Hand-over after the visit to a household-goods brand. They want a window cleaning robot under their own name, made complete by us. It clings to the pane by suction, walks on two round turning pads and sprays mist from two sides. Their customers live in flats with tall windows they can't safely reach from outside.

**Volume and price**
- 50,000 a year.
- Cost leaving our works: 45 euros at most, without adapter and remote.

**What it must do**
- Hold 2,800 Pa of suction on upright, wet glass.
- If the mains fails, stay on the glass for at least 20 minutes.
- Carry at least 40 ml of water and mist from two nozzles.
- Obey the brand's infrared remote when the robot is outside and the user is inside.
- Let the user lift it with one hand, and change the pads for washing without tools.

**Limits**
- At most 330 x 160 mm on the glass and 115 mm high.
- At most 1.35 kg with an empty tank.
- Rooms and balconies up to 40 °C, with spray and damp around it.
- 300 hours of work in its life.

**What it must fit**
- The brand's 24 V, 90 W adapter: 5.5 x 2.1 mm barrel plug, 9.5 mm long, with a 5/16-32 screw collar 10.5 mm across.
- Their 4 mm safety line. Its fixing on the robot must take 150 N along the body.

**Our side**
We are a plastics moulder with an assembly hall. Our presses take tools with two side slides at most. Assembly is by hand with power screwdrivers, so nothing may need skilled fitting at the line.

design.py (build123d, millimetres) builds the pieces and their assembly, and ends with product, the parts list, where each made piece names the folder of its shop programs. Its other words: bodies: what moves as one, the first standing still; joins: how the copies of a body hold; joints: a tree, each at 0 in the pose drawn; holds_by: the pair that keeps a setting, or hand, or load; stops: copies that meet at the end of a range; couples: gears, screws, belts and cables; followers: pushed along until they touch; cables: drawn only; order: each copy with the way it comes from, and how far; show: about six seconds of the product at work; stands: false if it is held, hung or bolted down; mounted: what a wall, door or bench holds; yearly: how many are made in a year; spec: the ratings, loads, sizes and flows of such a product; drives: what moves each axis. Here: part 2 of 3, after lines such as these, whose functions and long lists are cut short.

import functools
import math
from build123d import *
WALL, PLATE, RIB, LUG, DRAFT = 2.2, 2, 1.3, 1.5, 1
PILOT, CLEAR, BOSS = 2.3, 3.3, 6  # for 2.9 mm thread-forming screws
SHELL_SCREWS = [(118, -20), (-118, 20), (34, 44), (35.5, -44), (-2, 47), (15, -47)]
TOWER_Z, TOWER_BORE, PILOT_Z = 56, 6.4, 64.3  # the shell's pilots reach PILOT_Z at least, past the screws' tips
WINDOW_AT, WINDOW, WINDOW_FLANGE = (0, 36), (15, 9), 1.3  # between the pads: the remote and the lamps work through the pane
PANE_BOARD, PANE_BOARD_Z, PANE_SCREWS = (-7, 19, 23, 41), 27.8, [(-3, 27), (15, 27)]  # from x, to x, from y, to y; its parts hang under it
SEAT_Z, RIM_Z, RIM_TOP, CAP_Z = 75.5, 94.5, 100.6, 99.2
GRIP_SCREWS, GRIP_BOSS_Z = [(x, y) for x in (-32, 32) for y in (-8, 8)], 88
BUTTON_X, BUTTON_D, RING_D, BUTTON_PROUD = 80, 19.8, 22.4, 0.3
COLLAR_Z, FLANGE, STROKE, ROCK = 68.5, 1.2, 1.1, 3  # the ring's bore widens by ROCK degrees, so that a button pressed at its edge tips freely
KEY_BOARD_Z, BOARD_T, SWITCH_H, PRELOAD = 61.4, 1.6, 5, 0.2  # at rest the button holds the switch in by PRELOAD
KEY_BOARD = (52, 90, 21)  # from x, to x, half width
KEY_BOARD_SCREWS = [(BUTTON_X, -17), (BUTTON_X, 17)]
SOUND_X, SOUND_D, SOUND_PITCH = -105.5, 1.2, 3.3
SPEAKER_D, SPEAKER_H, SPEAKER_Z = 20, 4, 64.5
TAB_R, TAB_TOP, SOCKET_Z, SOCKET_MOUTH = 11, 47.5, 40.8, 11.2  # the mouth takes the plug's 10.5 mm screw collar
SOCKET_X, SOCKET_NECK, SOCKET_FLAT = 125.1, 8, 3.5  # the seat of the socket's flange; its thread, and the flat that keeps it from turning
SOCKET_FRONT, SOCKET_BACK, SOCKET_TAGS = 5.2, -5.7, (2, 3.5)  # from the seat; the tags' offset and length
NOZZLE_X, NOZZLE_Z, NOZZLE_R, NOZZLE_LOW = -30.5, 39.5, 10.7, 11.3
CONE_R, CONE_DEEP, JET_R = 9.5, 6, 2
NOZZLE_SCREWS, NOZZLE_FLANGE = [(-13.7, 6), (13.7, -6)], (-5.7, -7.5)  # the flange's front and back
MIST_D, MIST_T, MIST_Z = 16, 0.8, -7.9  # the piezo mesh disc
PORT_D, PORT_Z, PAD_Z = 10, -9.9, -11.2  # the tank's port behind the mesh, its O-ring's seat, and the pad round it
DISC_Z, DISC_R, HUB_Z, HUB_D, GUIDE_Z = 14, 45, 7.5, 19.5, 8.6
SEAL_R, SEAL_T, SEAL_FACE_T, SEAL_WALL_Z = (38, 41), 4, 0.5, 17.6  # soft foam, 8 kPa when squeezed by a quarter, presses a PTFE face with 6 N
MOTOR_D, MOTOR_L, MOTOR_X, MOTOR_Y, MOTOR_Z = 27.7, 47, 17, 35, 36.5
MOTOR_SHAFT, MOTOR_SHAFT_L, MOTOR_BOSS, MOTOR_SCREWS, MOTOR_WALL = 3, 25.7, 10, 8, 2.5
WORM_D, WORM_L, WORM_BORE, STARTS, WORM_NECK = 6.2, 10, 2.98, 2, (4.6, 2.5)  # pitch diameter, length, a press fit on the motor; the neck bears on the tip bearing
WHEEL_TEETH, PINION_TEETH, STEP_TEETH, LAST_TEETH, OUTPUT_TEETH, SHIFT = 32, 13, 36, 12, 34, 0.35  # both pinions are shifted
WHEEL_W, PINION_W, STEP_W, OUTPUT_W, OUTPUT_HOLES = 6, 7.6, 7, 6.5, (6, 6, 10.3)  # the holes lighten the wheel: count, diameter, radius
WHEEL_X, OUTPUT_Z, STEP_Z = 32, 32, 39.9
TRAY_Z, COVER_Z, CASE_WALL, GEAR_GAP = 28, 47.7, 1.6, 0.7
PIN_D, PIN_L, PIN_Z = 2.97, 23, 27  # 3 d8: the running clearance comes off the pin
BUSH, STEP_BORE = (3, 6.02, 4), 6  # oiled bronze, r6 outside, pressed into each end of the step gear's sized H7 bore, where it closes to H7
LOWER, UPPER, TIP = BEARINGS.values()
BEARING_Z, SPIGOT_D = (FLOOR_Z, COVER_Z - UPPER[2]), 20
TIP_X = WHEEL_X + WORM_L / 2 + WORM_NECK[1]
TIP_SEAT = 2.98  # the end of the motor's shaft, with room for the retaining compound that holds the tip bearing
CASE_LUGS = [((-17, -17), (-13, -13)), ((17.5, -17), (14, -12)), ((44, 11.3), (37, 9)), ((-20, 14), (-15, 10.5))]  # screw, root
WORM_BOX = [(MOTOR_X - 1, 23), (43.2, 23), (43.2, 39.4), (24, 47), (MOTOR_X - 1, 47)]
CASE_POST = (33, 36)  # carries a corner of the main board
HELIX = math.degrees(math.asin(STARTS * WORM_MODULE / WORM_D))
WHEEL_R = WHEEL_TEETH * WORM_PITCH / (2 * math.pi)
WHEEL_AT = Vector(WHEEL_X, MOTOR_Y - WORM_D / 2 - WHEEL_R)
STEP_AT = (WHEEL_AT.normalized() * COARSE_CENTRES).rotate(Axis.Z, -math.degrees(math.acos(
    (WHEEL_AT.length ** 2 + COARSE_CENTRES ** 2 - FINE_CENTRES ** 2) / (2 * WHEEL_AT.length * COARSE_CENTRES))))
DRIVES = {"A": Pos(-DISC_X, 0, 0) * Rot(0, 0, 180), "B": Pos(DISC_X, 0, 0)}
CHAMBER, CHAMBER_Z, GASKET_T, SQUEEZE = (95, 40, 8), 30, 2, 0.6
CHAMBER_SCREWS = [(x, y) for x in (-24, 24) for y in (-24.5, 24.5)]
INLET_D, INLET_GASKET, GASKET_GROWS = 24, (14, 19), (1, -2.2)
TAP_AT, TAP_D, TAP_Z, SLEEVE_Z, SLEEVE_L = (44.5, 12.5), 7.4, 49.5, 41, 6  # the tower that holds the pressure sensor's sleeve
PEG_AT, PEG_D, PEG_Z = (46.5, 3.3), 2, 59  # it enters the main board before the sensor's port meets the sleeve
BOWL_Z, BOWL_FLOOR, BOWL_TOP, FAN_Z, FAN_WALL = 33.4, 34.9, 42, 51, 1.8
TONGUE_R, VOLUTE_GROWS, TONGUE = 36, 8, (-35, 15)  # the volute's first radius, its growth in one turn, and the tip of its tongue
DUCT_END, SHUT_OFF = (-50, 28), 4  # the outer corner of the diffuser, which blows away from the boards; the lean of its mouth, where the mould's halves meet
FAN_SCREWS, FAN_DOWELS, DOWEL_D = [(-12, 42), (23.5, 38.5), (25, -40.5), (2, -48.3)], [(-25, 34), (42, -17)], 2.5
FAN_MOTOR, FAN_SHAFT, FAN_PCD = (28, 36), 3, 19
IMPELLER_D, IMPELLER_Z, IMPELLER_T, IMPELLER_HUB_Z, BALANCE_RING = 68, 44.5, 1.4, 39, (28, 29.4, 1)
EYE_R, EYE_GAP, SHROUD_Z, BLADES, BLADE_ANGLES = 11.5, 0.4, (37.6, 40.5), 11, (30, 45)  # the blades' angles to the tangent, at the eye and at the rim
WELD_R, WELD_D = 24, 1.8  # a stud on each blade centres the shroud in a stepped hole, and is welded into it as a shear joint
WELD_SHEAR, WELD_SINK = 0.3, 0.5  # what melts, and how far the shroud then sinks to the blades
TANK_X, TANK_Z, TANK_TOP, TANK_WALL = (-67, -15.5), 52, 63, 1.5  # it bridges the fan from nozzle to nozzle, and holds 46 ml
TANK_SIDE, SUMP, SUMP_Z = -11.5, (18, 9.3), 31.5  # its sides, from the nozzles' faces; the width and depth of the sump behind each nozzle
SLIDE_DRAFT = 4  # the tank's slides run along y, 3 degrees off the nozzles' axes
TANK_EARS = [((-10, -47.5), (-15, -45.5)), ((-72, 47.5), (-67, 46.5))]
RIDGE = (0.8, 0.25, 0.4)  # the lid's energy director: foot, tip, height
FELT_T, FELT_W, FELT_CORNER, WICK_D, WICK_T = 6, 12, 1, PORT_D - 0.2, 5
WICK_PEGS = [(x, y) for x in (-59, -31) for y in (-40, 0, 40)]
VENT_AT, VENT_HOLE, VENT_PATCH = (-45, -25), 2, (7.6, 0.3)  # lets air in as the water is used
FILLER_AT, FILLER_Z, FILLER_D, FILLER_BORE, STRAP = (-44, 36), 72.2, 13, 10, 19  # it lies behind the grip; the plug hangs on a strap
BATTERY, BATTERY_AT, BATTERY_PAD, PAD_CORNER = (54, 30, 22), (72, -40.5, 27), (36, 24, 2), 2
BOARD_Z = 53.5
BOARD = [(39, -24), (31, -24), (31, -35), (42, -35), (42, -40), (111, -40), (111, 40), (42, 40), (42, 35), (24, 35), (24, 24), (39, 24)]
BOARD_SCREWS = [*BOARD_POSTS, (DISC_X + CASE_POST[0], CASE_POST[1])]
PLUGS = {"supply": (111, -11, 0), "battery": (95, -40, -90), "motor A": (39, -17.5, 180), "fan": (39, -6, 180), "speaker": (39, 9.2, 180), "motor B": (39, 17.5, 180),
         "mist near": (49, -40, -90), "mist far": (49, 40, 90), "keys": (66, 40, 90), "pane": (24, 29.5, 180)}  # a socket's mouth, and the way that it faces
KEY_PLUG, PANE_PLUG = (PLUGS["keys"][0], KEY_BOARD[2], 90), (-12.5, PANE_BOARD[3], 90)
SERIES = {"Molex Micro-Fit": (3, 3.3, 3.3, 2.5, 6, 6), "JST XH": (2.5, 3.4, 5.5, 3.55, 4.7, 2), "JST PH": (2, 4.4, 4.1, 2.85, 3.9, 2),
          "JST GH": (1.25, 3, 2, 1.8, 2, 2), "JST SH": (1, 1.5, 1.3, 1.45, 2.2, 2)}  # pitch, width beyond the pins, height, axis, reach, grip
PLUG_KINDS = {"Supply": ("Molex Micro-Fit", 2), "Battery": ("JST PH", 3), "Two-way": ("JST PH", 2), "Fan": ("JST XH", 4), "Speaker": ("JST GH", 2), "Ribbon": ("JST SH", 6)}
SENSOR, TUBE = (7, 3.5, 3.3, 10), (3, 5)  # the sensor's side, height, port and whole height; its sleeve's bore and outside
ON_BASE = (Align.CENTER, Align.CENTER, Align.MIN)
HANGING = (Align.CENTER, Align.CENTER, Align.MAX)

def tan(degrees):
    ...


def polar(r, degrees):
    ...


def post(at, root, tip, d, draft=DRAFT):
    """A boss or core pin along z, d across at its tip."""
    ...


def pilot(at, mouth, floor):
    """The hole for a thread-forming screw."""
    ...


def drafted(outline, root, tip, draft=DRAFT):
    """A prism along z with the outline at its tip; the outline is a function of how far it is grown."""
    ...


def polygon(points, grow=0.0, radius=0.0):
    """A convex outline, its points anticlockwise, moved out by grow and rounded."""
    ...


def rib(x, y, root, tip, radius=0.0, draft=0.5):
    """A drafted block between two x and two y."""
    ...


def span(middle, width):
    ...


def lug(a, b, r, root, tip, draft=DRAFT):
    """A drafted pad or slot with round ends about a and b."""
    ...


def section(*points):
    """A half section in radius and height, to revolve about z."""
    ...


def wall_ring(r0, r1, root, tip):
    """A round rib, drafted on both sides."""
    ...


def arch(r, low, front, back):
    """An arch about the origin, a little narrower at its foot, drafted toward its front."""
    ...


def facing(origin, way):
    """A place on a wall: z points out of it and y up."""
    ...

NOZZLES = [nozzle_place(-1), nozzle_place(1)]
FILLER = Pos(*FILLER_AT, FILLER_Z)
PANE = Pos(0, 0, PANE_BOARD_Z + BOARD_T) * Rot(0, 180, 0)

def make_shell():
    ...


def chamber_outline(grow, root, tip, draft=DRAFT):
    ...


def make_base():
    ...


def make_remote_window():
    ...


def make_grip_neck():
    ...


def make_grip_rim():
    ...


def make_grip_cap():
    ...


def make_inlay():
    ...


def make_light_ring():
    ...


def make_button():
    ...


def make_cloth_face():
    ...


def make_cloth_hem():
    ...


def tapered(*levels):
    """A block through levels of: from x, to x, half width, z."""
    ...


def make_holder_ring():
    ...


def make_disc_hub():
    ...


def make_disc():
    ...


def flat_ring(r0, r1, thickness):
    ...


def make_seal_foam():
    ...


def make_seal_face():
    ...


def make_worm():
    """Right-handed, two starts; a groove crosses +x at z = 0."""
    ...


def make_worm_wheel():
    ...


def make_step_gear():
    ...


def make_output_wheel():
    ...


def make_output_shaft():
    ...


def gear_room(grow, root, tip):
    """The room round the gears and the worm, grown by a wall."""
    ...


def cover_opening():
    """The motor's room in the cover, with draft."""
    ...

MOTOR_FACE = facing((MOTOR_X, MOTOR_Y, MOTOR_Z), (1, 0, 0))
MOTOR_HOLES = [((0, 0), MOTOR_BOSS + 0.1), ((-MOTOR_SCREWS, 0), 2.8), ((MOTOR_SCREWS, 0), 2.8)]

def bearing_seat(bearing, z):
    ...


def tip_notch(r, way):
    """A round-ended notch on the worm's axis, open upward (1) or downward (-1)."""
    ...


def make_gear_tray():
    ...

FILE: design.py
def make_gear_cover():
    foot, top = TRAY_Z + PLATE, COVER_Z + PLATE
    with BuildPart() as cover:
        add(gear_room(CASE_WALL, foot, top))
        add([lug(at, root, 4, foot, foot + LUG) for at, root in CASE_LUGS])
        add([gear_room(0, foot - 1, COVER_Z), cover_opening()], mode=Mode.SUBTRACT)
        add(post((0, 0), top - 1, BEARING_Z[1], UPPER[1] + 3.4))
        add(bearing_seat(UPPER, BEARING_Z[1]), mode=Mode.SUBTRACT)
        add(post((0, 0), BEARING_Z[1] - 0.1, BEARING_Z[1] + 0.9, UPPER[1] - 0.8, 40), mode=Mode.SUBTRACT)
        add(post((0, 0), COVER_Z - 1, COVER_Z + 0.5, UPPER[1] - 2), mode=Mode.SUBTRACT)
        # two forks take the worm's thrust from the tip bearing's outer ring, one each way; the web between them holds it in its cradle
        for x in ((TIP_X - 1.3, TIP_X - 0.1), (TIP_X + TIP[2] + 0.1, WORM_BOX[1][0] + 1)):
            add(rib(x, span(MOTOR_Y, TIP[1] + 1), top - 1, MOTOR_Z - 1, draft=0.6) - tip_notch(TIP[1] / 2 - 0.8, -1))
        add(rib((TIP_X - 1, TIP_X + TIP[2] + 1), span(MOTOR_Y, 1.6), top - 1, MOTOR_Z + TIP[1] / 2 + 0.05))
        for at, thrust in ((STEP_AT, STEP_Z + STEP_W), (WHEEL_AT, MOTOR_Z + WHEEL_W / 2 + PINION_W)):
            add([post(at, top - 1, thrust + 0.3, 6.6), post(at, top - 1, PIN_Z + PIN_L + 1.6, 6.6)])
            add(post(at, thrust, PIN_Z + PIN_L + 0.3, PIN_D + 0.04, 0), mode=Mode.SUBTRACT)
            add(post(at, thrust + 0.2, thrust + 0.7, PIN_D, 40), mode=Mode.SUBTRACT)
        add([post(CASE_POST, top - 1, BOARD_Z, BOSS), post(CASE_POST, top - 1, COVER_Z - 2.3, BOSS)])
        add(pilot(CASE_POST, BOARD_Z, COVER_Z - 1.2), mode=Mode.SUBTRACT)
        add([post(at, foot, foot + LUG, CLEAR, 0) for at, _ in CASE_LUGS], mode=Mode.SUBTRACT)
    return cover.part


# ---------------------------------------------------------------- chamber and fan

def make_chamber_gasket():
    with BuildPart() as gasket:
        with BuildSketch():
            for grow, mode in zip(GASKET_GROWS, (Mode.ADD, Mode.SUBTRACT)):
                RectangleRounded(CHAMBER[0] + 2 * grow, CHAMBER[1] + 2 * grow, CHAMBER[2] + grow, mode=mode)
        extrude(amount=GASKET_T)
    return gasket.part


def make_chamber_cover():
    top = CHAMBER_Z + PLATE
    with BuildPart() as cover:
        add(chamber_outline(1, CHAMBER_Z, top))
        add([lug((x, y), (x, y * 0.7), 3.8, CHAMBER_Z, top) for x, y in CHAMBER_SCREWS])
        add(post(TAP_AT, top - 1, TAP_Z, TAP_D, 0.5))  # the tower holds the sleeve all round, on a shoulder
        add([post(PEG_AT, top - 1, BOARD_Z - 0.5, PEG_D + 0.6, 0.5), post(PEG_AT, BOARD_Z - 1, PEG_Z - 1.5, PEG_D - 0.05, 0.5), post(PEG_AT, PEG_Z - 1.5, PEG_Z, 0.8, 20)])
        add(lug(PEG_AT, TAP_AT, 0.6, top - 1, TAP_Z - 1, 0.5))
        add([post(TAP_AT, TAP_Z, SLEEVE_Z, TUBE[1] - 0.2, 0.6), post(TAP_AT, TAP_Z + 0.1, TAP_Z - 1, TUBE[1] - 0.1, 25), post(TAP_AT, CHAMBER_Z, SLEEVE_Z, 2.4, 0.6)], mode=Mode.SUBTRACT)
        with BuildSketch(Plane.XY.offset(CHAMBER_Z)):
            Circle(INLET_D / 2)
            with Locations(*CHAMBER_SCREWS):
                Circle(CLEAR / 2)
        extrude(amount=PLATE, mode=Mode.SUBTRACT)
    return cover.part


def make_inlet_gasket():
    return flat_ring(*INLET_GASKET, GASKET_T)


def volute(grow, root, tip, past=0.0, draft=DRAFT):
    """The air's room, grown by a wall: four quarter circles that widen clockwise, then the diffuser."""
    a, (x, y), (out, end) = VOLUTE_GROWS / 8, TONGUE, DUCT_END
    def scroll(more):
        arcs = [Edge.make_three_point_arc(*(polar(a * math.sqrt(2), 45 - 90 * k) + polar(TONGUE_R + (2 * k + 1) * a + grow + more, 180 - 90 * k - t) for t in (0, 45, 90))) for k in range(4)]
        return Wire([*arcs, Edge.make_line(arcs[3] @ 1, arcs[0] @ 0)])
    corners = [(x + 5, -a), (x + 5, y), (x, y), (x, end + past + 1 - grow), (out, end + past + 1 - grow), (-TONGUE_R - VOLUTE_GROWS + 0.6, -a)]
    duct = drafted(lambda more: polygon(corners, grow + more), root, tip, draft) & rib((out - 10, 0), (-end, end + past), root, tip, draft=SHUT_OFF)
    return (drafted(scroll, root, tip, draft) + duct).solid()


def fan_lugs(root, tip):
    inward = lambda at: Vector(at) - Vector(at).normalized() * 6
    return [*(lug(at, inward(at), 3.8, root, tip) for at in FAN_SCREWS), *(lug(at, inward(at), 2.8, root, tip) for at in FAN_DOWELS)]


def dish(lift):
    """All above the bowl's underside, lifted."""
    flat, knee = INLET_D / 2 + 7.5, 26
    return Solid.revolve(section((0, BOWL_Z + lift), (flat, BOWL_Z + lift), (knee, BOWL_FLOOR + lift), (70, BOWL_FLOOR + lift), (70, FAN_Z), (0, FAN_Z)), 360, Axis.Z)


def make_fan_bowl():
    with BuildPart() as bowl:
        add(volute(FAN_WALL - 0.1, BOWL_TOP, BOWL_Z - 1) & dish(0))
        add(fan_lugs(BOWL_TOP, BOWL_TOP - PLATE))
        add(volute(-0.1, BOWL_TOP + 1, BOWL_Z, 2) & dish(FAN_WALL), mode=Mode.SUBTRACT)
        add(post((0, 0), BOWL_Z + FAN_WALL + 1, BOWL_Z - 1, 2 * (EYE_R + IMPELLER_T + EYE_GAP)), mode=Mode.SUBTRACT)
        add([post(at, BOWL_TOP - PLATE, BOWL_TOP, CLEAR, 0) for at in FAN_SCREWS], mode=Mode.SUBTRACT)
        for at in FAN_DOWELS:  # they centre the impeller in the inlet
            add([post(at, BOWL_TOP - 1, BOWL_TOP + LUG, DOWEL_D - 0.05, 0.5), post(at, BOWL_TOP + LUG, BOWL_TOP + LUG + 0.8, DOWEL_D - 1, 30)])
    return bowl.part


def make_fan_top():
    fixed, sliding = (Vector(at) for at in FAN_DOWELS)
    play = (sliding - fixed).normalized() * 0.25
    with BuildPart() as top:
        add(volute(FAN_WALL - 0.1, BOWL_TOP, FAN_Z))
        add(fan_lugs(BOWL_TOP, BOWL_TOP + LUG))
        add(volute(-0.1, BOWL_TOP - 1, FAN_Z - PLATE, 2), mode=Mode.SUBTRACT)
        add([post(at, BOWL_TOP, BOWL_TOP + LUG, CLEAR, 0) for at in FAN_SCREWS], mode=Mode.SUBTRACT)
        add([post(fixed, BOWL_TOP, BOWL_TOP + LUG, DOWEL_D + 0.05), lug(sliding - play, sliding + play, DOWEL_D / 2 + 0.03, BOWL_TOP, BOWL_TOP + LUG)], mode=Mode.SUBTRACT)
        with BuildSketch(Plane.XY.offset(FAN_Z)):
            Circle(MOTOR_BOSS / 2 + 0.05)
            with PolarLocations(FAN_PCD / 2, 3):
                Circle(1.4)
        extrude(amount=-PLATE, mode=Mode.SUBTRACT)
    return top.part


BLADE_R = (EYE_R + 1.2, IMPELLER_D / 2 - 0.9)
WELD_Z = SHROUD_Z[0] + (SHROUD_Z[1] - SHROUD_Z[0]) * (WELD_R - EYE_R) / (IMPELLER_D / 2 - EYE_R) - 1  # the studs' ends
BLADE_LEANS = [r * math.cos(math.radians(angle)) for r, angle in zip(BLADE_R, BLADE_ANGLES)]
BLADE_ARC = (BLADE_R[1] ** 2 - BLADE_R[0] ** 2) / (2 * (BLADE_LEANS[1] - BLADE_LEANS[0]))  # each blade is one arc, curved backward for a fan that turns clockwise
BLADE_CENTRE = math.sqrt(BLADE_ARC ** 2 + BLADE_R[0] ** 2 - 2 * BLADE_ARC * BLADE_LEANS[0])


def on_blade(r):
    return polar(r, -math.degrees(math.acos((r * r + BLADE_CENTRE ** 2 - BLADE_ARC ** 2) / (2 * r * BLADE_CENTRE))))


def make_impeller():
    r, top, root, tip = IMPELLER_D / 2, IMPELLER_Z + IMPELLER_T, IMPELLER_Z + 0.5, SHROUD_Z[0] - 0.5
    centre, pin = Vector(BLADE_CENTRE, 0), on_blade(WELD_R)
    with BuildPart() as blade:
        add(wall_ring(*span(BLADE_ARC, 1), root, tip).moved(Pos(centre)))
        add(drafted(lambda grow: polygon([centre, *(centre + (on_blade(end) - centre) * 2 for end in BLADE_R)], grow), root, tip), mode=Mode.INTERSECT)
    with BuildPart() as impeller:
        add(post((0, 0), top, IMPELLER_Z, IMPELLER_D - 0.05))
        with PolarLocations(0, BLADES):
            add(blade.part)
        revolve(section((EYE_R, SHROUD_Z[0]), (r, SHROUD_Z[1]), (r, BOWL_Z), (EYE_R, BOWL_Z)), Axis.Z, mode=Mode.SUBTRACT)
        with PolarLocations(0, BLADES):
            add(post(pin, root, WELD_Z, WELD_D))
        add(wall_ring(*BALANCE_RING[:2], top - 0.5, top + BALANCE_RING[2]))  # stock for balancing
        add([post((0, 0), top - 0.5, end, 7, 4) for end in (IMPELLER_HUB_Z, top + BALANCE_RING[2])])
        add(post((0, 0), FAN_Z, IMPELLER_HUB_Z, FAN_SHAFT - 0.06, 0), mode=Mode.SUBTRACT)
    return impeller.part


def make_impeller_shroud():
    (eye, rim), r, t, pin = SHROUD_Z, IMPELLER_D / 2, IMPELLER_T, on_blade(WELD_R)
    with BuildPart() as shroud:
        revolve(section((EYE_R, eye), (r, rim), (r - 0.03, rim - t), (EYE_R + t + 0.05, eye - t + 0.2), (EYE_R + t, BOWL_Z + 0.4), (EYE_R - 0.05, BOWL_Z + 0.4)), Axis.Z)
        with PolarLocations(0, BLADES):
            add(post(pin, rim, WELD_Z + WELD_SINK, WELD_D + 0.06) + post(pin, rim, WELD_Z - 1, WELD_D - WELD_SHEAR, 0), mode=Mode.SUBTRACT)
    return shroud.part


# ---------------------------------------------------------------- spray

def on_side(place, x, depth):
    """In plan, the point that lies so far along a nozzle's wall and so deep behind it."""
    at = (place * Pos(x, 0, depth)).position
    return at.X, at.Y


def side_y(x):
    (x0, y0), (x1, y1) = (on_side(NOZZLES[1], along, TANK_SIDE) for along in (0, 10))
    return y0 + (x - x0) * (y1 - y0) / (x1 - x0)


TANK = [(x, side * side_y(x)) for x, side in ((TANK_X[0], -1), (TANK_X[1], -1), (TANK_X[1], 1), (TANK_X[0], 1))]
TANK_FLOOR, LID_Z = TANK_Z + TANK_WALL, TANK_TOP + RIDGE[2]
TANK_INSIDE = TANK_SIDE - TANK_WALL - 0.4  # a sump's outer wall, at the port


def leaning(points, grow, root, tip, radius=0.0):
    """A drafted prism that is grown at the higher of two levels."""
    lean = abs(tip - root) * tan(0.7) * (root > tip)
    return drafted(lambda more: polygon(points, grow + more - lean, radius), root, tip, 0.7)


def tank_outline(grow, root, tip):
    return leaning(TANK, grow, root, tip, 2.6)


def tank_body(depth, top=TANK_TOP):
    """The tank's outside, or the surface that lies so deep inside it."""
    half, front, back = SUMP[0] / 2, TANK_SIDE - 0.1, TANK_SIDE - SUMP[1]
    sumps = [[on_side(place, *at) for at in ((-half, front), (half, front), (half, back), (-half, back))] for place in NOZZLES]
    return tank_outline(-depth, top, TANK_Z + depth) + [leaning(sump, -depth, top, SUMP_Z + depth) for sump in sumps]


def tank_port():
    return post((0, 0), MIST_Z, TANK_INSIDE - 0.5, PORT_D - 0.1, SLIDE_DRAFT)


def seat_outline():
    """The pad behind a nozzle: its half width, foot and top."""
    return abs(NOZZLE_SCREWS[0][0]) + 3.2, NOZZLE_SCREWS[1][1] - 3.2, TANK_TOP - NOZZLE_Z


def tank_moulding():
    half, low, high = seat_outline()
    with BuildPart() as seat:  # for a nozzle: the pad, the spigot with the O-ring's seat, and two bosses
        add(tapered((TANK_INSIDE + 0.3, PAD_Z, half, low), (TANK_INSIDE, PAD_Z, half + 0.4, high)).moved(Location(Plane((0, 0, 0), x_dir=(0, 0, 1), z_dir=(0, 1, 0)))))
        add([post((0, 0), PAD_Z - 0.5, PORT_Z, MIST_D + 0.1), post((0, 0), PAD_Z, MIST_Z - MIST_T - 0.4, 12.7)])
        add([post(at, PAD_Z - 0.5, NOZZLE_FLANGE[1], BOSS - 0.2, SLIDE_DRAFT) for at in NOZZLE_SCREWS])
    with BuildPart() as tank:
        add(tank_body(0))
        add([lug(at, root, 3.6, TANK_TOP, TANK_TOP - PLATE) for at, root in TANK_EARS])
        add([seat.part.moved(place) for place in NOZZLES])
        add(tank_body(TANK_WALL), mode=Mode.SUBTRACT)
        add([tank_port().moved(place) for place in NOZZLES], mode=Mode.SUBTRACT)
        add([post(at, TANK_TOP - PLATE, TANK_TOP, CLEAR, 0) for at, _ in TANK_EARS], mode=Mode.SUBTRACT)
    return tank.part


def make_tank():
    with BuildPart() as tank:
        add(tank_moulding())
        add([post(at, NOZZLE_FLANGE[1], TANK_INSIDE - 0.5, PILOT, 0).moved(place) for place in NOZZLES for at in NOZZLE_SCREWS], mode=Mode.SUBTRACT)  # drilled
    return tank.part


def make_tank_lid():
    foot, tip, _ = RIDGE
    flank = lambda side: Solid.make_loft([polygon(TANK, (side * width - TANK_WALL) / 2, 2.6).moved(Pos(0, 0, z)) for width, z in ((foot, LID_Z), (tip, TANK_TOP))], True)
    with BuildPart() as lid:
        add(tank_outline(0, LID_Z, LID_Z + TANK_WALL))
        add(flank(1) - flank(-1))  # the energy director, drawn before it melts and lets the lid down on the rim
        add(tank_outline(-TANK_WALL - 0.08, LID_Z, TANK_TOP - 1.5) - leaning(TANK, -TANK_WALL - 1.3, TANK_TOP - 2, LID_Z))  # the tongue that locates it for welding
        add([post(at, LID_Z + 0.5, TANK_FLOOR + FELT_T - 0.3, 2) for at in WICK_PEGS])  # they press the mat on the legs
        add(post(FILLER_AT, LID_Z + 0.5, FILLER_Z - 0.2, FILLER_D))
        add([post(FILLER_AT, LID_Z, FILLER_Z, FILLER_BORE - 0.15, 0.5), post(VENT_AT, LID_Z, LID_Z + TANK_WALL, VENT_HOLE)], mode=Mode.SUBTRACT)
    return lid.part


def make_filler_plug():
    r = FILLER_BORE / 2
    with BuildPart() as plug:
        with BuildSketch():
            Circle(FILLER_D / 2 + 1.5)
            SlotCenterPoint((-3.5, 0), (-7, 0), 7)  # the tab that it is pulled by
            with Locations((STRAP / 2, 0)):
                Rectangle(STRAP, 3)
            with Locations((STRAP, 0)):
                Circle(3)
        extrude(amount=1.6)
        revolve(section((r - 1.8, 0), (r + 0.3, 0), (r + 0.25, -5.5), (r - 0.5, -7), (r - 1.7, -7)), Axis.Z)
        add(Solid.revolve(section((0, 0), (1.5, 0), (1.5, -1.7), (2.1, -1.9), (1, -4), (0, -4)), 360, Axis.Z).moved(Pos(STRAP, 0, 0)))  # the anchor, buttoned into the shell
    return plug.part


NOZZLE_CORES = [(x, -9) for x in (-8.2, 8.2)]


def make_nozzle():
    (front, back), mouth, bore = NOZZLE_FLANGE, PAD_Z + 0.3, MIST_D / 2 + 0.1
    with BuildPart() as nozzle:
        add(arch(NOZZLE_R, NOZZLE_LOW, -0.2, back))
        add(lug(*NOZZLE_SCREWS, 3.2, back, front))
        add(post((0, 0), back, mouth, 2 * bore + 3.2))
        revolve(section((0, 0), (CONE_R + 0.25, 0), (JET_R, -0.2 - CONE_DEEP), (0, -0.2 - CONE_DEEP)), Axis.Z, mode=Mode.SUBTRACT)
        revolve(section((0, -CONE_DEEP), (JET_R, -CONE_DEEP), (JET_R + 0.05, MIST_Z + 0.4), (JET_R + 0.8, MIST_Z + 0.4), (6.8, -4.4), (6.9, MIST_Z),
                        (bore, MIST_Z), (bore + 0.05, mouth + 0.4), (bore + 0.4, mouth), (0, mouth)), Axis.Z, mode=Mode.SUBTRACT)
        add([rib((s * (MIST_D / 2 - 0.5), s * (bore + 2.5)), span(0, 2), mouth - 1, MIST_Z - 0.1) for s in (-1, 1)], mode=Mode.SUBTRACT)  # for the disc's leads
        add([*(post(at, back, front, CLEAR, 0) for at in NOZZLE_SCREWS), *(post(at, back, -2, 2) for at in NOZZLE_CORES)], mode=Mode.SUBTRACT)
    return nozzle.part


def make_vent_patch():
    with BuildPart() as patch:
        Cylinder(VENT_PATCH[0] / 2, VENT_PATCH[1], align=ON_BASE)
    return patch.part


# The felts feed either mesh from any corner of the tank: 72 mm2 over 140 mm carry about 1.5 ml a minute up 100 mm
def mat_outline():
    """A bar from sump to sump and a bar along the tank's far end, joined by one from wall to wall."""
    (far, _), (near, _), h, end = WICK_PEGS[0], WICK_PEGS[-1], FELT_W / 2, TANK_X[1] - TANK_WALL - 0.2
    reach = lambda x: side_y(x) - TANK_WALL - 1
    half = [(end, h), (near + h, h), (near + h, reach(near)), (near - h, reach(near)), (near - h, h), (far + h, h), (far + h, reach(far)), (far - h - 0.3, reach(far))]
    return half + [(x, -y) for x, y in half[::-1]]


def leg_outline():
    """Its foot fits the sump; beside the rest the water runs down."""
    foot, high = SUMP[0] / 2 - TANK_WALL - 0.4, TANK_FLOOR - SUMP_Z - TANK_WALL + 0.4
    half = [(foot, 0), (foot, 3), (FELT_W / 2, 5), (FELT_W / 2, high)]
    return half + [(-x, y) for x, y in half[::-1]]


def felt(outline):
    with BuildPart() as piece:
        with BuildSketch() as shape:
            Polygon(*outline, align=None)
            fillet(shape.vertices(), FELT_CORNER)
        extrude(amount=FELT_T)
    return piece.part


def make_wick_mat():
    return felt(mat_outline())


def make_wick_leg():
    return felt(leg_outline())


def make_wick():
    with BuildPart() as wick:
        Cylinder(WICK_D / 2, WICK_T, align=HANGING)
    return wick.part


# ---------------------------------------------------------------- electrics

def make_battery_pad():
    with BuildPart() as pad:
        with BuildSketch():
            RectangleRounded(*BATTERY_PAD[:2], PAD_CORNER)
        extrude(amount=BATTERY_PAD[2])
    return pad.part


def bare_board(outline, holes, pegs=()):
    with BuildPart() as board:
        with BuildSketch() as shape:
            Polygon(*outline, align=None)
            fillet(shape.vertices(), 1)
            with Locations(*holes):
                Circle(1.6, mode=Mode.SUBTRACT)
            for at, d in pegs:
                with Locations(at):
                    Circle(d / 2, mode=Mode.SUBTRACT)
        extrude(amount=BOARD_T, dir=(0, 0, 1))
    return board.part


KEY_OUTLINE = [(KEY_BOARD[0], -KEY_BOARD[2]), (KEY_BOARD[1], -KEY_BOARD[2]), (KEY_BOARD[1], KEY_BOARD[2]), (KEY_BOARD[0], KEY_BOARD[2])]


def make_main_board():
    return bare_board(BOARD, BOARD_SCREWS, [(PEG_AT, PEG_D + 0.2), ((PLUGS["supply"][0] - 5.2, PLUGS["supply"][1]), 3)])  # the second takes the Micro-Fit socket's peg


def make_button_board():
    return bare_board(KEY_OUTLINE, KEY_BOARD_SCREWS)


PANE_HOLES = [(-x, y) for x, y in PANE_SCREWS]  # the board lies face down


def make_pane_board():
    x0, x1, y0, y1 = PANE_BOARD
    return bare_board([(-x1, y0), (-x0, y0), (-x0, y1), (-x1, y1)], PANE_HOLES)


# ---------------------------------------------------------------- bought parts

def make_disc_motor():
    with BuildPart() as motor:
        Cylinder(MOTOR_D / 2, MOTOR_L - 4, align=HANGING)
        fillet(motor.edges().group_by(Axis.Z)[-1], 0.9)
        Cylinder(MOTOR_D / 2 - 0.5, MOTOR_L, align=HANGING)
        Cylinder(MOTOR_BOSS / 2, MOTOR_L + 2.5, align=HANGING)
        Cylinder(MOTOR_BOSS / 2, 2, align=ON_BASE)
        with Locations((0, -9, -MOTOR_L), (0, 9, -MOTOR_L)):
            Box(2.8, 0.4, 4, align=HANGING)  # terminals
        Hole(MOTOR_SHAFT / 2 + 0.02, 3)
        with Locations((-MOTOR_SCREWS, 0), (MOTOR_SCREWS, 0)):
            Hole(1.25, 3)
    return motor.part


def motor_shaft(d, length):
    with BuildPart() as shaft:
        with Locations((0, 0, -2.9)):
            Cylinder(d / 2, length + 2.9, align=ON_BASE)
        chamfer(shaft.edges().group_by(Axis.Z)[-1], 0.3)
    return shaft.part


def make_disc_motor_shaft():
    with BuildPart() as shaft:
        add(motor_shaft(TIP_SEAT, MOTOR_SHAFT_L))
        add(post((0, 0), -2.9, TIP_X - MOTOR_X, MOTOR_SHAFT, 0))
    return shaft.part


def make_fan_motor():
    with BuildPart() as motor:
        Cylinder(FAN_MOTOR[0] / 2, FAN_MOTOR[1], align=HANGING)
        chamfer(motor.edges().filter_by(GeomType.CIRCLE), 0.6)
        Cylinder(MOTOR_BOSS / 2, 1.5, align=ON_BASE)
        Hole(FAN_SHAFT / 2 + 0.02, 3)
        with PolarLocations(FAN_PCD / 2, 3):
            Hole(1.25, 4)
    return motor.part


def make_fan_motor_shaft():  # its knurl, which cuts into the impeller's hub, is drawn smooth
    return motor_shaft(FAN_SHAFT, FAN_Z - IMPELLER_HUB_Z)


def pan_screw(d, length, head, high, point):
    with BuildPart() as screw:
        revolve(section((0, -length), (d / 2 - point[0], -length), (d / 2, point[1] - length), (d / 2, 0), (head / 2, 0), (head / 2, high), (0, high)), Axis.Z)
        fillet(screw.edges().filter_by(GeomType.CIRCLE).group_by(Axis.Z)[-1], 0.5 * high)
        with BuildSketch(Plane.XY.offset(high)):
            Rectangle(0.5 * head, 0.12 * head)
            Rectangle(0.12 * head, 0.5 * head)
        extrude(amount=-0.6 * high, mode=Mode.SUBTRACT)
    return screw.part


def tapping_screw(length):
    return pan_screw(2.9, length, 5.5, 2.4, (1.15, 2.3))


def make_bush():
    with BuildPart() as bush:
        add(flat_ring(BUSH[0] / 2, BUSH[1] / 2, BUSH[2]))
        chamfer(bush.edges().filter_by(GeomType.CIRCLE), 0.2)
    return bush.part


def inner_ring(bore, outside, width):
    return flat_ring(bore / 2, bore / 2 + (outside - bore) / 6, width)


def outer_ring(bore, outside, width):
    with BuildPart() as ring:
        add(flat_ring(bore / 2 + (outside - bore) / 6 + 0.05 + 0.2 * (bore < 4), outside / 2, width))
        chamfer(ring.edges().filter_by(GeomType.CIRCLE).group_by(SortBy.RADIUS)[-1], width / 20)
    return ring.part


def make_gear_pin():
    with BuildPart() as pin:
        Cylinder(PIN_D / 2, PIN_L, align=ON_BASE)
        chamfer(pin.edges().filter_by(GeomType.CIRCLE), 0.4)
    return pin.part


def o_ring(bore, cord):
    with BuildPart() as ring:
        Torus((bore + cord) / 2, cord / 2)
    return ring.part


def make_mist_disc():
    with BuildPart() as disc:
        Cylinder(MIST_D / 2, MIST_T, align=HANGING)
    return disc.part


def make_battery():
    with BuildPart() as pack:
        Box(*BATTERY, align=ON_BASE)
        fillet(pack.edges().filter_by(Axis.X), 2)
    return pack.part


def make_speaker():
    with BuildPart() as speaker:
        r = SPEAKER_D / 2
        revolve(section((0, -1.2), (r - 1.6, -0.4), (r - 1.6, 0), (r, 0), (r, -1.2), (7.3, -2.5), (5, -2.5), (5, -SPEAKER_H), (0, -SPEAKER_H)), Axis.Z)
    return speaker.part


def make_socket():
    r, (offset, tag) = SOCKET_NECK / 2, SOCKET_TAGS
    with BuildPart() as socket:  # for a 5.5 x 2.1 x 9.5 barrel plug, whose collar screws on the 5/16-32 thread in front; the neck behind is M8 x 0.75
        revolve(section((0, SOCKET_BACK), (r, SOCKET_BACK), (r, 0), (5.2, 0), (5.2, 1.2), (3.97, 1.2), (3.97, SOCKET_FRONT), (2.85, SOCKET_FRONT),
                        (2.85, SOCKET_FRONT - 9.7), (1, SOCKET_FRONT - 9.7), (1, SOCKET_FRONT - 1), (0, SOCKET_FRONT - 1)), Axis.Z)
        add(rib((SOCKET_FLAT, 2 * r), span(0, 2 * r), SOCKET_BACK, 0, draft=0), mode=Mode.SUBTRACT)
        with Locations((0, -offset, SOCKET_BACK), (0, offset, SOCKET_BACK)):
            Box(0.4, 2, tag, align=HANGING)  # solder tags
    return socket.part


def make_socket_nut():
    with BuildPart() as nut:
        with BuildSketch():
            RegularPolygon(5, 6, major_radius=False)
            Circle(SOCKET_NECK / 2, mode=Mode.SUBTRACT)
        extrude(amount=2)
    return nut.part


def make_switch():
    top = SWITCH_H - PRELOAD - STROKE
    with BuildPart() as switch:
        Box(6, 6, top, align=ON_BASE)
        with GridLocations(7.4, 4.5, 2, 2):
            Box(1.6, 0.7, 0.3, align=ON_BASE)
        with Locations((0, 0, top)):
            Hole(1.85, 2.5)
    return switch.part


def make_switch_plunger():
    with BuildPart() as plunger:
        with Locations((0, 0, SWITCH_H - PRELOAD)):
            Cylinder(1.75, 2.3, align=HANGING)
    return plunger.part


def make_pressure_sensor():
    side, high, port, whole = SENSOR
    with BuildPart() as sensor:
        Box(side, side, high, align=HANGING)
        with GridLocations(2.54, side + 1.6, 3, 2):
            Box(0.6, 1.8, 0.3, align=HANGING)
        revolve(section((0, 0), (port / 2, 0), (port / 2, 1.5 - whole), (port / 2 - 0.5, -whole), (0, -whole)), Axis.Z)
        add(post((0, 0), -whole, -high, 1, 0), mode=Mode.SUBTRACT)
    return sensor.part


def make_pressure_tube():
    return flat_ring(TUBE[0] / 2, TUBE[1] / 2, SLEEVE_L)


def plug(series, ways):
    """A crimp housing: its nose points to -z, its leads leave along +z."""
    pitch, more, high, _, reach, grip = SERIES[series]
    with BuildPart() as housing:
        Box(pitch * (ways - 1) + more, high, reach, align=HANGING)
        Box(pitch * (ways - 1) + more + 1.4, high + 1, grip, align=ON_BASE)
        with Locations((0, 0, grip)), GridLocations(pitch, 0, ways, 1):
            Box(0.8 * pitch, 0.8 * pitch, grip, align=HANGING, mode=Mode.SUBTRACT)
    return housing.part


# ---------------------------------------------------------------- places

def bearing_of(way):
    return math.degrees(math.atan2(way.Y, way.X))


def meshed(turn, teeth, way, other):
    """The turn of a gear that lies that way from a gear it meshes with."""
    return bearing_of(way) + 180 + (180 - (turn - bearing_of(way)) * teeth) / other


STEP_TURN = meshed(0, OUTPUT_TEETH, STEP_AT, LAST_TEETH)
WHEEL_TURN = meshed(STEP_TURN, STEP_TEETH, WHEEL_AT - STEP_AT, PINION_TEETH)
WORM = Pos(WHEEL_X, MOTOR_Y, MOTOR_Z) * Location(Plane((0, 0, 0), x_dir=(0, -1, 0), z_dir=(1, 0, 0))) * Rot(0, 0, (WHEEL_TURN - 90) * WHEEL_TEETH / STARTS)
UP = Rot(180, 0, 0)
FAN = Pos(0, 0, FAN_Z) * UP
SWITCH = Pos(BUTTON_X, 0, KEY_BOARD_Z + BOARD_T)
SOCKET = facing((SOCKET_X, 0, SOCKET_Z), (1, 0, 0))


def plug_place(kind, mouth, board=BOARD_Z):
    x, y, way = mouth
    return facing((x, y, board + BOARD_T + SERIES[PLUG_KINDS[kind][0]][3]), polar(1, way))

PLUGGED = {"Supply": [plug_place("Supply", PLUGS["supply"])], "Battery": [plug_place("Battery", PLUGS["battery"])], "Fan": [plug_place("Fan", PLUGS["fan"])],
           "Two-way": [plug_place("Two-way", PLUGS[name]) for name in ("motor A", "motor B", "mist near", "mist far")], "Speaker": [plug_place("Speaker", PLUGS["speaker"])],
           "Ribbon": [plug_place("Ribbon", PLUGS["keys"]), plug_place("Ribbon", KEY_PLUG, KEY_BOARD_Z),
                      plug_place("Ribbon", PLUGS["pane"]), PANE * plug_place("Ribbon", PANE_PLUG, 0)]}

if __name__ == "__main__":
    drives = list(DRIVES.values())
    both = lambda place, piece: [drive * place * piece for drive in drives]
    screw, short_screw, long_screw = tapping_screw(9.5), tapping_screw(8), tapping_screw(22)
    motor_screw = pan_screw(2.5, 5, 5, 2.1, (0.3, 0.3))
    pin, bush, pad, tip = make_gear_pin(), make_bush(), make_battery_pad(), MOTOR_FACE * Pos(0, 0, TIP_X - MOTOR_X)
    behind = lambda z, piece: [place * Pos(0, 0, z) * piece for place in NOZZLES]
    plugs = lambda kind: [place * plug(*PLUG_KINDS[kind]) for place in PLUGGED[kind]]
    assembly = Compound(children=[
        Location() * make_base(),  # Base-1
        Location() * make_shell(),  # Shell-1
        Location() * make_grip_neck(),  # Grip neck-1
        Location() * make_grip_rim(),  # Grip rim-1
        Location() * make_grip_cap(),  # Grip cap-1
        Location() * make_inlay(),  # Inlay-1
        Location() * make_light_ring(),  # Light ring-1
        Location() * make_button(),  # Button-1
        *[Pos(*at, SEAT_Z - WALL) * UP * long_screw for at in GRIP_SCREWS],  # Grip screw
        *[Pos(*at, TOWER_Z - PLATE) * UP * screw for at in SHELL_SCREWS],  # Shell screw
        *both(Location(), make_cloth_face()),  # Cloth face
        *both(Location(), make_cloth_hem()),  # Cloth hem
        *both(Location(), make_holder_ring()),  # Holder ring
        *both(Location(), make_disc()),  # Disc
        *both(Location(), make_disc_hub()),  # Disc hub
        *both(Pos(0, 0, HUB_Z - 0.8) * UP, pan_screw(3, 8, 5.6, 2.4, (0.35, 0.35))),  # Disc screw
        *both(Pos(0, 0, HUB_Z - 0.8), flat_ring(1.6, 4.5, 0.8)),  # Disc washer
        *both(Pos(0, 0, DISC_Z + PLATE), make_seal_face()),  # Seal face
        *both(Pos(0, 0, DISC_Z + PLATE + SEAL_FACE_T), make_seal_foam()),  # Seal foam
        *both(Location(), make_gear_tray()),  # Gear tray
        *both(Location(), make_gear_cover()),  # Gear cover
        *both(Pos(0, 0, TRAY_Z - 0.6), o_ring(SPIGOT_D, 1.5)),  # Spigot O-ring
        *[drive * Pos(*at, TRAY_Z + PLATE + LUG) * screw for drive in drives for at, _ in CASE_LUGS],  # Drive screw
        *both(MOTOR_FACE, make_disc_motor()),  # Disc motor
        *both(MOTOR_FACE, make_disc_motor_shaft()),  # Disc motor shaft
        *[drive * MOTOR_FACE * Pos(*at, MOTOR_WALL) * motor_screw for drive in drives for at, _ in MOTOR_HOLES[1:]],  # Motor screw
        *both(WORM, make_worm()),  # Worm
        *both(Pos(WHEEL_AT) * Pos(0, 0, MOTOR_Z) * Rot(0, 0, WHEEL_TURN), make_worm_wheel()),  # Worm wheel
        *both(Pos(STEP_AT) * Pos(0, 0, STEP_Z) * Rot(0, 0, STEP_TURN), make_step_gear()),  # Step gear
        *[drive * Pos(STEP_AT) * Pos(0, 0, z) * bush for drive in drives for z in (OUTPUT_Z, STEP_Z + STEP_W - BUSH[2])],  # Gear bush
        *both(Pos(0, 0, OUTPUT_Z), make_output_wheel()),  # Output wheel
        *both(Location(), make_output_shaft()),  # Output shaft
        *[drive * Pos(at) * Pos(0, 0, PIN_Z) * pin for drive in drives for at in (WHEEL_AT, STEP_AT)],  # Gear pin
        *both(Pos(0, 0, BEARING_Z[0]), inner_ring(*LOWER)),  # Lower bearing inner ring
        *both(Pos(0, 0, BEARING_Z[0]), outer_ring(*LOWER)),  # Lower bearing outer ring
        *both(Pos(0, 0, BEARING_Z[1]), inner_ring(*UPPER)),  # Upper bearing inner ring
        *both(Pos(0, 0, BEARING_Z[1]), outer_ring(*UPPER)),  # Upper bearing outer ring
        *both(tip, inner_ring(*TIP)),  # Tip bearing inner ring
        *both(tip, outer_ring(*TIP)),  # Tip bearing outer ring
        Pos(0, 0, CHAMBER_Z - GASKET_T) * make_chamber_gasket(),  # Chamber gasket-1
        Location() * make_chamber_cover(),  # Chamber cover-1
        *[Pos(*at, CHAMBER_Z + PLATE) * screw for at in CHAMBER_SCREWS],  # Chamber screw
        Pos(0, 0, CHAMBER_Z + PLATE) * make_inlet_gasket(),  # Inlet gasket-1
        Location() * make_fan_bowl(),  # Fan bowl-1
        Location() * make_fan_top(),  # Fan top-1
        *[Pos(*at, BOWL_TOP + LUG) * screw for at in FAN_SCREWS],  # Fan screw
        FAN * make_fan_motor(),  # Fan motor-1
        FAN * make_fan_motor_shaft(),  # Fan motor shaft-1
        *[FAN * Pos(polar(FAN_PCD / 2, a)) * Pos(0, 0, PLATE) * motor_screw for a in (0, 120, 240)],  # Motor screw
        Location() * make_impeller(),  # Impeller-1
        Pos(0, 0, -WELD_SINK) * make_impeller_shroud(),  # Impeller shroud-1
        Location() * make_tank(),  # Tank-1
        Location() * make_tank_lid(),  # Tank lid-1
        *[Pos(*at, TANK_TOP) * screw for at, _ in TANK_EARS],  # Tank screw
        FILLER * make_filler_plug(),  # Filler plug-1
        *behind(0, make_nozzle()),  # Nozzle
        *behind(MIST_Z, make_mist_disc()),  # Mist disc
        *behind((MIST_Z - MIST_T + PORT_Z) / 2, o_ring(13, 1.5)),  # Mist O-ring
        *behind(MIST_Z - MIST_T, make_wick()),  # Wick
        *[place * Pos(*at, NOZZLE_FLANGE[0]) * short_screw for place in NOZZLES for at in NOZZLE_SCREWS],  # Nozzle screw
        *[place * Pos(0, SUMP_Z + TANK_WALL - NOZZLE_Z, TANK_SIDE - (SUMP[1] + FELT_T) / 2) * make_wick_leg() for place in NOZZLES],  # Wick leg
        Pos(0, 0, TANK_FLOOR) * make_wick_mat(),  # Wick mat-1
        Pos(*VENT_AT, LID_Z + TANK_WALL) * make_vent_patch(),  # Tank vent-1
        Pos(*BATTERY_AT) * make_battery(),  # Battery-1
        *[Pos(*BATTERY_AT) * Pos(0, 0, z) * pad for z in (-BATTERY_PAD[2], BATTERY[2])],  # Battery pad
        SOCKET * make_socket(),  # Supply socket-1
        SOCKET * Pos(0, 0, -PLATE - 2) * make_socket_nut(),  # Socket nut-1
        Pos(0, 0, BOARD_Z) * make_main_board(),  # Main board-1
        *[Pos(*at, BOARD_Z + BOARD_T) * short_screw for at in BOARD_SCREWS],  # Board screw
        Pos(0, 0, KEY_BOARD_Z) * make_button_board(),  # Button board-1
        *[Pos(*at, KEY_BOARD_Z) * UP * short_screw for at in KEY_BOARD_SCREWS],  # Board screw
        PANE * make_pane_board(),  # Pane board-1
        *[Pos(*at, PANE_BOARD_Z + BOARD_T) * short_screw for at in PANE_SCREWS],  # Board screw
        Pos(*WINDOW_AT) * make_remote_window(),  # Remote window-1
        SWITCH * make_switch(),  # Switch-1
        SWITCH * make_switch_plunger(),  # Switch plunger-1
        Pos(SOUND_X, 0, SPEAKER_Z) * make_speaker(),  # Speaker-1
        Pos(*TAP_AT, BOARD_Z) * make_pressure_sensor(),  # Pressure sensor-1
        Pos(*TAP_AT, SLEEVE_Z) * make_pressure_tube(),  # Pressure tube-1
        *plugs("Supply"),  # Supply plug
        *plugs("Battery"),  # Battery plug
        *plugs("Two-way"),  # Two-way plug
        *plugs("Fan"),  # Fan plug
        *plugs("Speaker"),  # Speaker plug
        *plugs("Ribbon"),  # Ribbon plug
    ])


# ---------------------------------------------------------------- product

def made(name, material, finish, **more):
    return {name: {"folder": name.lower().replace(" ", "_"), "material": material, "finish": finish, **more}}


def copies(name, *numbers):
    return [f"{name}-{n}" for n in numbers]


def put(names, way, travel=60, **more):
    return {"put": [names] if isinstance(names, str) else names, "from": list(way), "travel": travel, **more}


def tapped(d, pitch, places, depth):
    return [{"male": False, "d": d, "pitch": pitch, "from": [x, y, 0], "to": [x, y, -depth]} for x, y in places]


WHITE, BLACK, GREY = "#eeefeb plastic", "#1b1b1a plastic", "#5a5c60"
ABOVE, BELOW = (0, 0, 1), (0, 0, -1)
DISC_MOTOR = "brushed DC motor 395 with long 3 mm shaft and ground tip, 0.5 end float and suppression capacitors, 24 V, 15 W, 8800 rpm at 0.016 N m"
FAN_UNIT = "brushless DC fan motor 2836, 1700 rpm a volt, with speed-controlling driver and knurled shaft, 11 to 25 V, 44 W, 22000 rpm at 0.015 N m"
KEY = "long-travel tactile switch 6 x 6 x 5, surface mount, rubber dome, 1.3 mm, 4 N"
SIDES = list(enumerate(DRIVES.items(), 1))
on = lambda place, *at: list((place * Pos(*at)).position)
toward = lambda place, *way: list(Vector(on(place, *way)) - place.position)


def drive_steps(n, place):  # the worm is pressed on to a gauge, with the armature in the middle of its float; the tip bearing is bonded against it with anaerobic retaining compound; the gears are greased
    pair, along = (2 * n - 1, 2 * n), toward(place, 1, 0, 0)
    bearing = lambda name: [f"{name} bearing {ring} ring-{n}" for ring in ("inner", "outer")]
    return [{"group": f"motor {n}", "steps": [{"put": [f"Disc motor-{n}", f"Disc motor shaft-{n}"]}, put(f"Worm-{n}", along, 20), put(bearing("Tip"), along, 20)]},
            {"group": f"step {n}", "steps": [{"put": [f"Step gear-{n}"]}, put(f"Gear bush-{pair[0]}", BELOW), put(f"Gear bush-{pair[1]}", ABOVE)]},
            {"group": f"drive {n}", "steps": [
                {"put": [f"Gear tray-{n}"]}, put(bearing("Lower"), ABOVE), put(f"@motor {n}", toward(place, -1, 0, 0)), put(copies("Motor screw", *pair), along),
                put(copies("Gear pin", *pair), ABOVE), put(f"Worm wheel-{n}", ABOVE, 25, lead=2 * math.pi * WHEEL_R / tan(HELIX), at=on(place, *WHEEL_AT)),
                put(f"Output shaft-{n}", ABOVE), put(f"Output wheel-{n}", ABOVE), put(f"@step {n}", ABOVE), put(bearing("Upper"), ABOVE), put(f"Gear cover-{n}", ABOVE)]},
            put(f"Spigot O-ring-{n}", ABOVE), put(f"@drive {n}", ABOVE), put(copies("Drive screw", *range(4 * n - 3, 4 * n + 1)), ABOVE)]


def nozzle_steps(n, place):
    front = toward(place, 0, 0, 1)
    return [*(put(f"{name}-{n}", front, 25) for name in ("Wick", "Mist O-ring", "Mist disc", "Nozzle")), put(copies("Nozzle screw", 2 * n - 1, 2 * n), front, 25)]


def disc_steps(n):  # face and hem are sewn together first, and stretched over the holder as one
    return [put(f"Seal foam-{n}", BELOW), put(f"Seal face-{n}", BELOW), {"group": f"disc {n}", "steps": [{"put": [f"Disc hub-{n}"]}, put(f"Disc-{n}", ABOVE)]},
            put(f"@disc {n}", BELOW), put(f"Disc washer-{n}", BELOW), put(f"Disc screw-{n}", BELOW),
            {"group": f"pad {n}", "steps": [{"put": [f"Holder ring-{n}"]}, put(f"Cloth face-{n}", BELOW, 20), put(f"Cloth hem-{n}", ABOVE, 20)]}, put(f"@pad {n}", BELOW)]


ORDER = [
    {"put": ["Base-1"]}, put("Supply socket-1", (1, 0, 0), 20), put("Socket nut-1", (-1, 0, 0), 20), put("Remote window-1", ABOVE),
    {"group": "pane", "steps": [{"put": ["Pane board-1"]}, put("Ribbon plug-4", (0, 1, 0), 6)]}, put("@pane", ABOVE), put(copies("Board screw", 7, 8), ABOVE),
    *(step for n, (_, place) in SIDES for step in drive_steps(n, place)),
    {"group": "chamber", "steps": [{"put": ["Chamber cover-1"]}, put("Chamber gasket-1", BELOW), put("Inlet gasket-1", ABOVE), put("Pressure tube-1", ABOVE)]},
    put("@chamber", ABOVE), put(copies("Chamber screw", 1, 2, 3, 4), ABOVE), put("Fan bowl-1", ABOVE),
    {"group": "impeller", "steps": [{"put": ["Impeller-1"]}, put("Impeller shroud-1", BELOW)]},
    {"group": "fan", "steps": [{"put": ["Fan top-1"]}, put(["Fan motor-1", "Fan motor shaft-1"], ABOVE), put(copies("Motor screw", 5, 6, 7), BELOW), put("@impeller", BELOW)]},
    # the impeller is spun on its motor, and its ring is trimmed until it is balanced to G6.3, 0.05 g mm
    put("@fan", ABOVE), put(copies("Fan screw", 1, 2, 3, 4), ABOVE),
    {"group": "spray", "steps": [{"put": ["Tank-1"]}, put(copies("Wick leg", 1, 2), ABOVE), put("Wick mat-1", ABOVE), put("Tank lid-1", ABOVE), put("Tank vent-1", ABOVE),
                                 *(step for n, place in enumerate(NOZZLES, 1) for step in nozzle_steps(n, place))]},
    put("@spray", ABOVE), put(copies("Tank screw", 1, 2), ABOVE),
    put("Battery pad-1", ABOVE), put("Battery-1", ABOVE), put("Battery pad-2", ABOVE),
    {"group": "board", "steps": [{"put": ["Main board-1"]}, put("Pressure sensor-1", BELOW)]}, put("@board", ABOVE), put(copies("Board screw", 1, 2, 3, 4), ABOVE),
    # the plugs are crimped on their leads; speaker and ribbon are plugged in with the shell held over the base
    *(put(f"{kind} plug-{n}", toward(place, 0, 0, 1), 6) for kind, places in PLUGGED.items() for n, place in enumerate(places, 1) if kind != "Ribbon" or n % 2),
    {"group": "keys", "steps": [{"put": ["Button board-1"]}, put(["Switch-1", "Switch plunger-1"], ABOVE), put("Ribbon plug-2", (0, 1, 0), 6)]},
    {"group": "top", "steps": [
        {"put": ["Shell-1"]}, put("Inlay-1", ABOVE), put("Grip neck-1", ABOVE), put("Grip rim-1", ABOVE), put("Grip cap-1", ABOVE), put(copies("Grip screw", 1, 2, 3, 4), BELOW),
        put("Light ring-1", BELOW), put("Button-1", BELOW), put("@keys", BELOW), put(copies("Board screw", 5, 6), BELOW), put("Speaker-1", BELOW)]},
    put("@top", ABOVE, 80), put(copies("Shell screw", *range(1, 7)), BELOW), put("Filler plug-1", ABOVE, 20),
    *disc_steps(1), *disc_steps(2),
]


def put_by(steps):
    return [name for step in steps for name in (put_by(step["steps"]) if "group" in step else step["put"]) if not name.startswith("@")]


# The discs take turns to grip the glass while the other scrubs; here disc A always grips, and its drive swings the body.
# With y up, disc B scrubs clockwise, so that its drag lifts the body
TURNING = {
    **{f"disc {side}": [f"{name}-{n}" for name in ("Disc", "Disc hub", "Holder ring", "Cloth face", "Cloth hem", "Disc screw", "Disc washer", "Output shaft", "Output wheel",
                                                   "Lower bearing inner ring", "Upper bearing inner ring")] for n, (side, _) in SIDES},
    **{f"step gear {side}": [f"Step gear-{n}", *copies("Gear bush", 2 * n - 1, 2 * n)] for n, (side, _) in SIDES},
    **{f"worm wheel {side}": [f"Worm wheel-{n}"] for n, (side, _) in SIDES},
    **{f"rotor {side}": [f"Disc motor shaft-{n}", f"Worm-{n}", f"Tip bearing inner ring-{n}"] for n, (side, _) in SIDES},
    "fan": ["Fan motor shaft-1", "Impeller-1", "Impeller shroud-1"],
    "button": ["Button-1"],
    "switch": ["Switch plunger-1"],
}


def bends(radius, corners):
    """Where straight runs between corners meet their bends, and their ways there."""
    corners = [Vector(corner) for corner in corners]
    ways = [(b - a).normalized() for a, b in zip(corners, corners[1:])]
    stops = [(corners[0], ways[0])]
    for corner, before, after in zip(corners[1:], ways, ways[1:]):
        reach = radius * tan(before.get_angle(after) / 2)
        stops += [(corner - before * reach, before), (corner + after * reach, after)]
    return [*stops, (corners[-1], ways[-1])]


def cable(d, finish, corners):
    return {"d": d, "finish": finish, "through": [["body", list(at), list(way)] for at, way in bends(3.05 * d, corners)]}


def lead(kind, n, d, colours, corners, ends=None):
    """Cores side by side from a plug round the corners; ends gives each core's own way on to its terminal."""
    place, pitch = PLUGGED[kind][n], SERIES[PLUG_KINDS[kind][0]][0]
    corners = [place.position, *(Vector(corner) for corner in corners)]
    ways, cores = [(b - a).normalized() for a, b in zip(corners, corners[1:])], []
    for k, colour in enumerate(colours):
        run = [Vector(on(place, pitch * (k - (len(colours) - 1) / 2), 0, 0))]
        for corner, before, after in zip(corners[1:], ways, ways[1:] + ways[-1:]):
            run.append(run[-1] + before * ((corner - run[-1]).dot(before + after) / before.dot(before + after)))
        cores.append(cable(d, colour + " rubber", run[:-1] + ends(k, run[-1]) if ends else run))
    return cores


def ahead(kind, n, far):
    return Vector(on(PLUGGED[kind][n], 0, 0, far))


LEAD_Z, RED_BLACK = ahead("Two-way", 0, 0).Z, ("red", "black")


def motor_lead(n, place, way):
    """Round the fan, and on to the motor's two terminals."""
    def ends(k, at):
        terminal = Vector(on(place * MOTOR_FACE, 0, 9 - 18 * k, -MOTOR_L - 3))
        return [(at.X, at.Y, terminal.Z), terminal] if n else [at, (at.X, at.Y, terminal.Z), terminal][2 * k:]
    return lead("Two-way", n, 1.3, RED_BLACK, way, ends)


def mist_lead(n, place, side):
    """Outside the towers, down beside the nozzle, and through its slot to the disc."""
    x, y, _ = on(place, -20 * side, 0, MIST_Z - 0.5)
    way = [(ahead("Two-way", n, 0).X, y, LEAD_Z), (x, y, LEAD_Z), (x, y, 46)]
    return lead("Two-way", n, 0.8, RED_BLACK, way, lambda k, at: [(at.X, at.Y, NOZZLE_Z + 0.85 * k - 0.42), on(place, -side * MIST_D / 2, 0.85 * k - 0.42, MIST_Z - 0.5)])


def tag_way(k, at):
    tag = Vector(on(SOCKET, -0.2, SOCKET_TAGS[0] * (2 * k - 1), SOCKET_BACK - SOCKET_TAGS[1] + 1))
    return [(at.X, at.Y, tag.Z), tag]


# Rails, all on the main board:
#   24 V, 3.75 A (90 W) from the adapter, by the screw-lock socket (5 A) and J1 (5 A), through a 5 A fuse, D1 and shunt R32 to the drives' rail.
#     Above 3.0 A in that shunt the charger gives way; at 3.6 A U10 and U11 lower both bridges' limit, to 0.55 A if need be. The fan never gives way
#   14.8 V, 2 A from the pack by J2, through a 3 A fuse, Q1 and D3 to the same rail when the mains fails. The discs then stop. The fan's motor is wound
#     for 14 V, and needs 10.5 V for 16,500 rpm: 1,900 Pa, 49 N, with 20 W and 1.8 A at most. 20 minutes take 6.7 of the pack's 9.6 Wh
#   16.8 V, 0.36 A from charger U1, constant current and then constant voltage, also at work: full in 2.5 hours.
#     The controller refuses a start until U1 reports a full pack
#   5 V, 1 A from converter U2, for the speaker and U3; 3.3 V, 0.1 A from U3, for controller, sensors and lamps
#   at work: fan 40 W, scrubbing disc 22 W, swinging disc 8 W, mist and logic 4 W: 74 W. With one disc at its limit, 86 W
# Loads and inputs:
#   disc motors A and B: bridges U7 and U8, 0.9 A, limited to 1.4 A, their shunts read for frames; two cores each from J3 and J4 (2 A)
#   fan: its own driver, 1.8 A, 2.9 A at its peak; supply, return, speed command and speed signal from J5 (3 A)
#   mist discs: Q3 and Q4 at 110 kHz, from the drives' rail; two cores each from J7 and J8. Speaker: U9, two cores from J6
#   U5, gyro and accelerometer in one chip, and pressure sensor U6 sit on the board; button, lamps and remote receiver: six cores from J9; those toward the pane: from J10
#   the button is the stop: a short press shuts both bridges, a long one the fan. There are no brakes or encoders
RIBBON = ("red", "black", *["white"] * 4)
CABLES = [
    *lead("Supply", 0, 1.7, RED_BLACK[::-1], [ahead("Supply", 0, 11.3), ahead("Supply", 0, 11.3) - (0, 0, 8)], tag_way),
    *lead("Battery", 0, 1.3, ("red", "yellow", "black"), [ahead("Battery", 0, 6.5), (106, -46.5, LEAD_Z), (106, -46.5, 39), (BATTERY_AT[0] + BATTERY[0] / 2, -46.5, 39)]),
    *motor_lead(0, DRIVES["A"], [ahead("Two-way", 0, 14), (-4, -30, LEAD_Z), (-4, -47, LEAD_Z), (-4, -47, 27.5), (-4, -38, 27.5), (-35, -35, 27.5)]),
    *motor_lead(1, DRIVES["B"], [ahead("Two-way", 1, 8), (31, 26, 62), (31, 37.5, 62), (31, 37.5, 50)]),
    *lead("Fan", 0, 1.3, ("yellow", "blue", "black", "red"), [ahead("Fan", 0, 6), ahead("Fan", 0, 12) + (0, 0, 6), ahead("Fan", 0, 18), ahead("Fan", 0, 22)],
          lambda k, at: [(math.sqrt(FAN_MOTOR[0] ** 2 / 4 - at.Y ** 2), at.Y, at.Z)]),
    *mist_lead(2, NOZZLES[0], -1), *mist_lead(3, NOZZLES[1], 1),
    *lead("Speaker", 0, 0.9, RED_BLACK, [ahead("Speaker", 0, 10), (14, 18, 68), (-72, 18, 68), (-88, 0, 57), (SOUND_X + 6.2, 0, 57), (SOUND_X + 6.2, 0, SPEAKER_Z - 2.5)]),
    *lead("Ribbon", 0, 0.9, RIBBON, [  # the loop lets the shell be lifted while it is plugged in
        ahead("Ribbon", 0, 8.5), *(ahead("Ribbon", 1, far) + (aside, 0, 0) for aside, far in ((0, 27.5), (0, 18.5), (-24, 18.5), (-24, 7.5), (0, 7.5), (0, 0)))]),
    *lead("Ribbon", 2, 0.9, RIBBON, [  # it doubles back once, so that pin 1 meets pin 1 on the board that lies face down
        *(ahead("Ribbon", 2, far) + (0, aside, up) for far, aside, up in ((21, 0, 0), (21, 0, 6), (11.5, 0, 6), (11.5, 17.5, 6))), ahead("Ribbon", 3, 6), ahead("Ribbon", 3, 0)]),
]

product = {
    "name": "Twin-disc window cleaning robot",
    "yearly": 50000,
    "pieces": {
        **made("Base", "ABS", BLACK), **made("Shell", "ABS", WHITE),
        **made("Grip neck", "ABS", WHITE), **made("Grip rim", "PC", "#24262c plastic"), **made("Grip cap", "ABS", WHITE),
        **made("Inlay", "PC", "#0c0c0c plastic"), **made("Light ring", "PC", "#f6f6f4 plastic"), **made("Button", "ABS", "#262624 plastic"),
        **made("Cloth face", "fabric", GREY + " fabric"), **made("Cloth hem", "fabric", GREY + " fabric"),
        **made("Holder ring", "PP", BLACK), **made("Disc", "ABS", BLACK), **made("Disc hub", "sintered stainless steel", "stainless steel"),
        **made("Seal foam", "foam", "black foam"), **made("Remote window", "PC", "clear"),
        **made("Gear tray", "PA6-GF30", "dark grey plastic"), **made("Gear cover", "PA6-GF30", "dark grey plastic"),
        **made("Worm", "brass C360", "brass"), **made("Worm wheel", "acetal (POM)", "white plastic"),
        **made("Step gear", "sintered steel", "blackened steel"), **made("Output wheel", "sintered steel", "blackened steel"),
        **made("Output shaft", "stainless steel 303", "stainless steel"),
        **made("Chamber gasket", "foam", "black foam"), **made("Chamber cover", "ABS", BLACK), **made("Inlet gasket", "foam", "black foam"),
        **made("Fan bowl", "ABS", "grey plastic"), **made("Fan top", "PC", "grey plastic"),  # the top carries the warm motor
        **made("Impeller", "PA6-GF30", "#d8d2b8 plastic"), **made("Impeller shroud", "PA6-GF30", "#d8d2b8 plastic"),
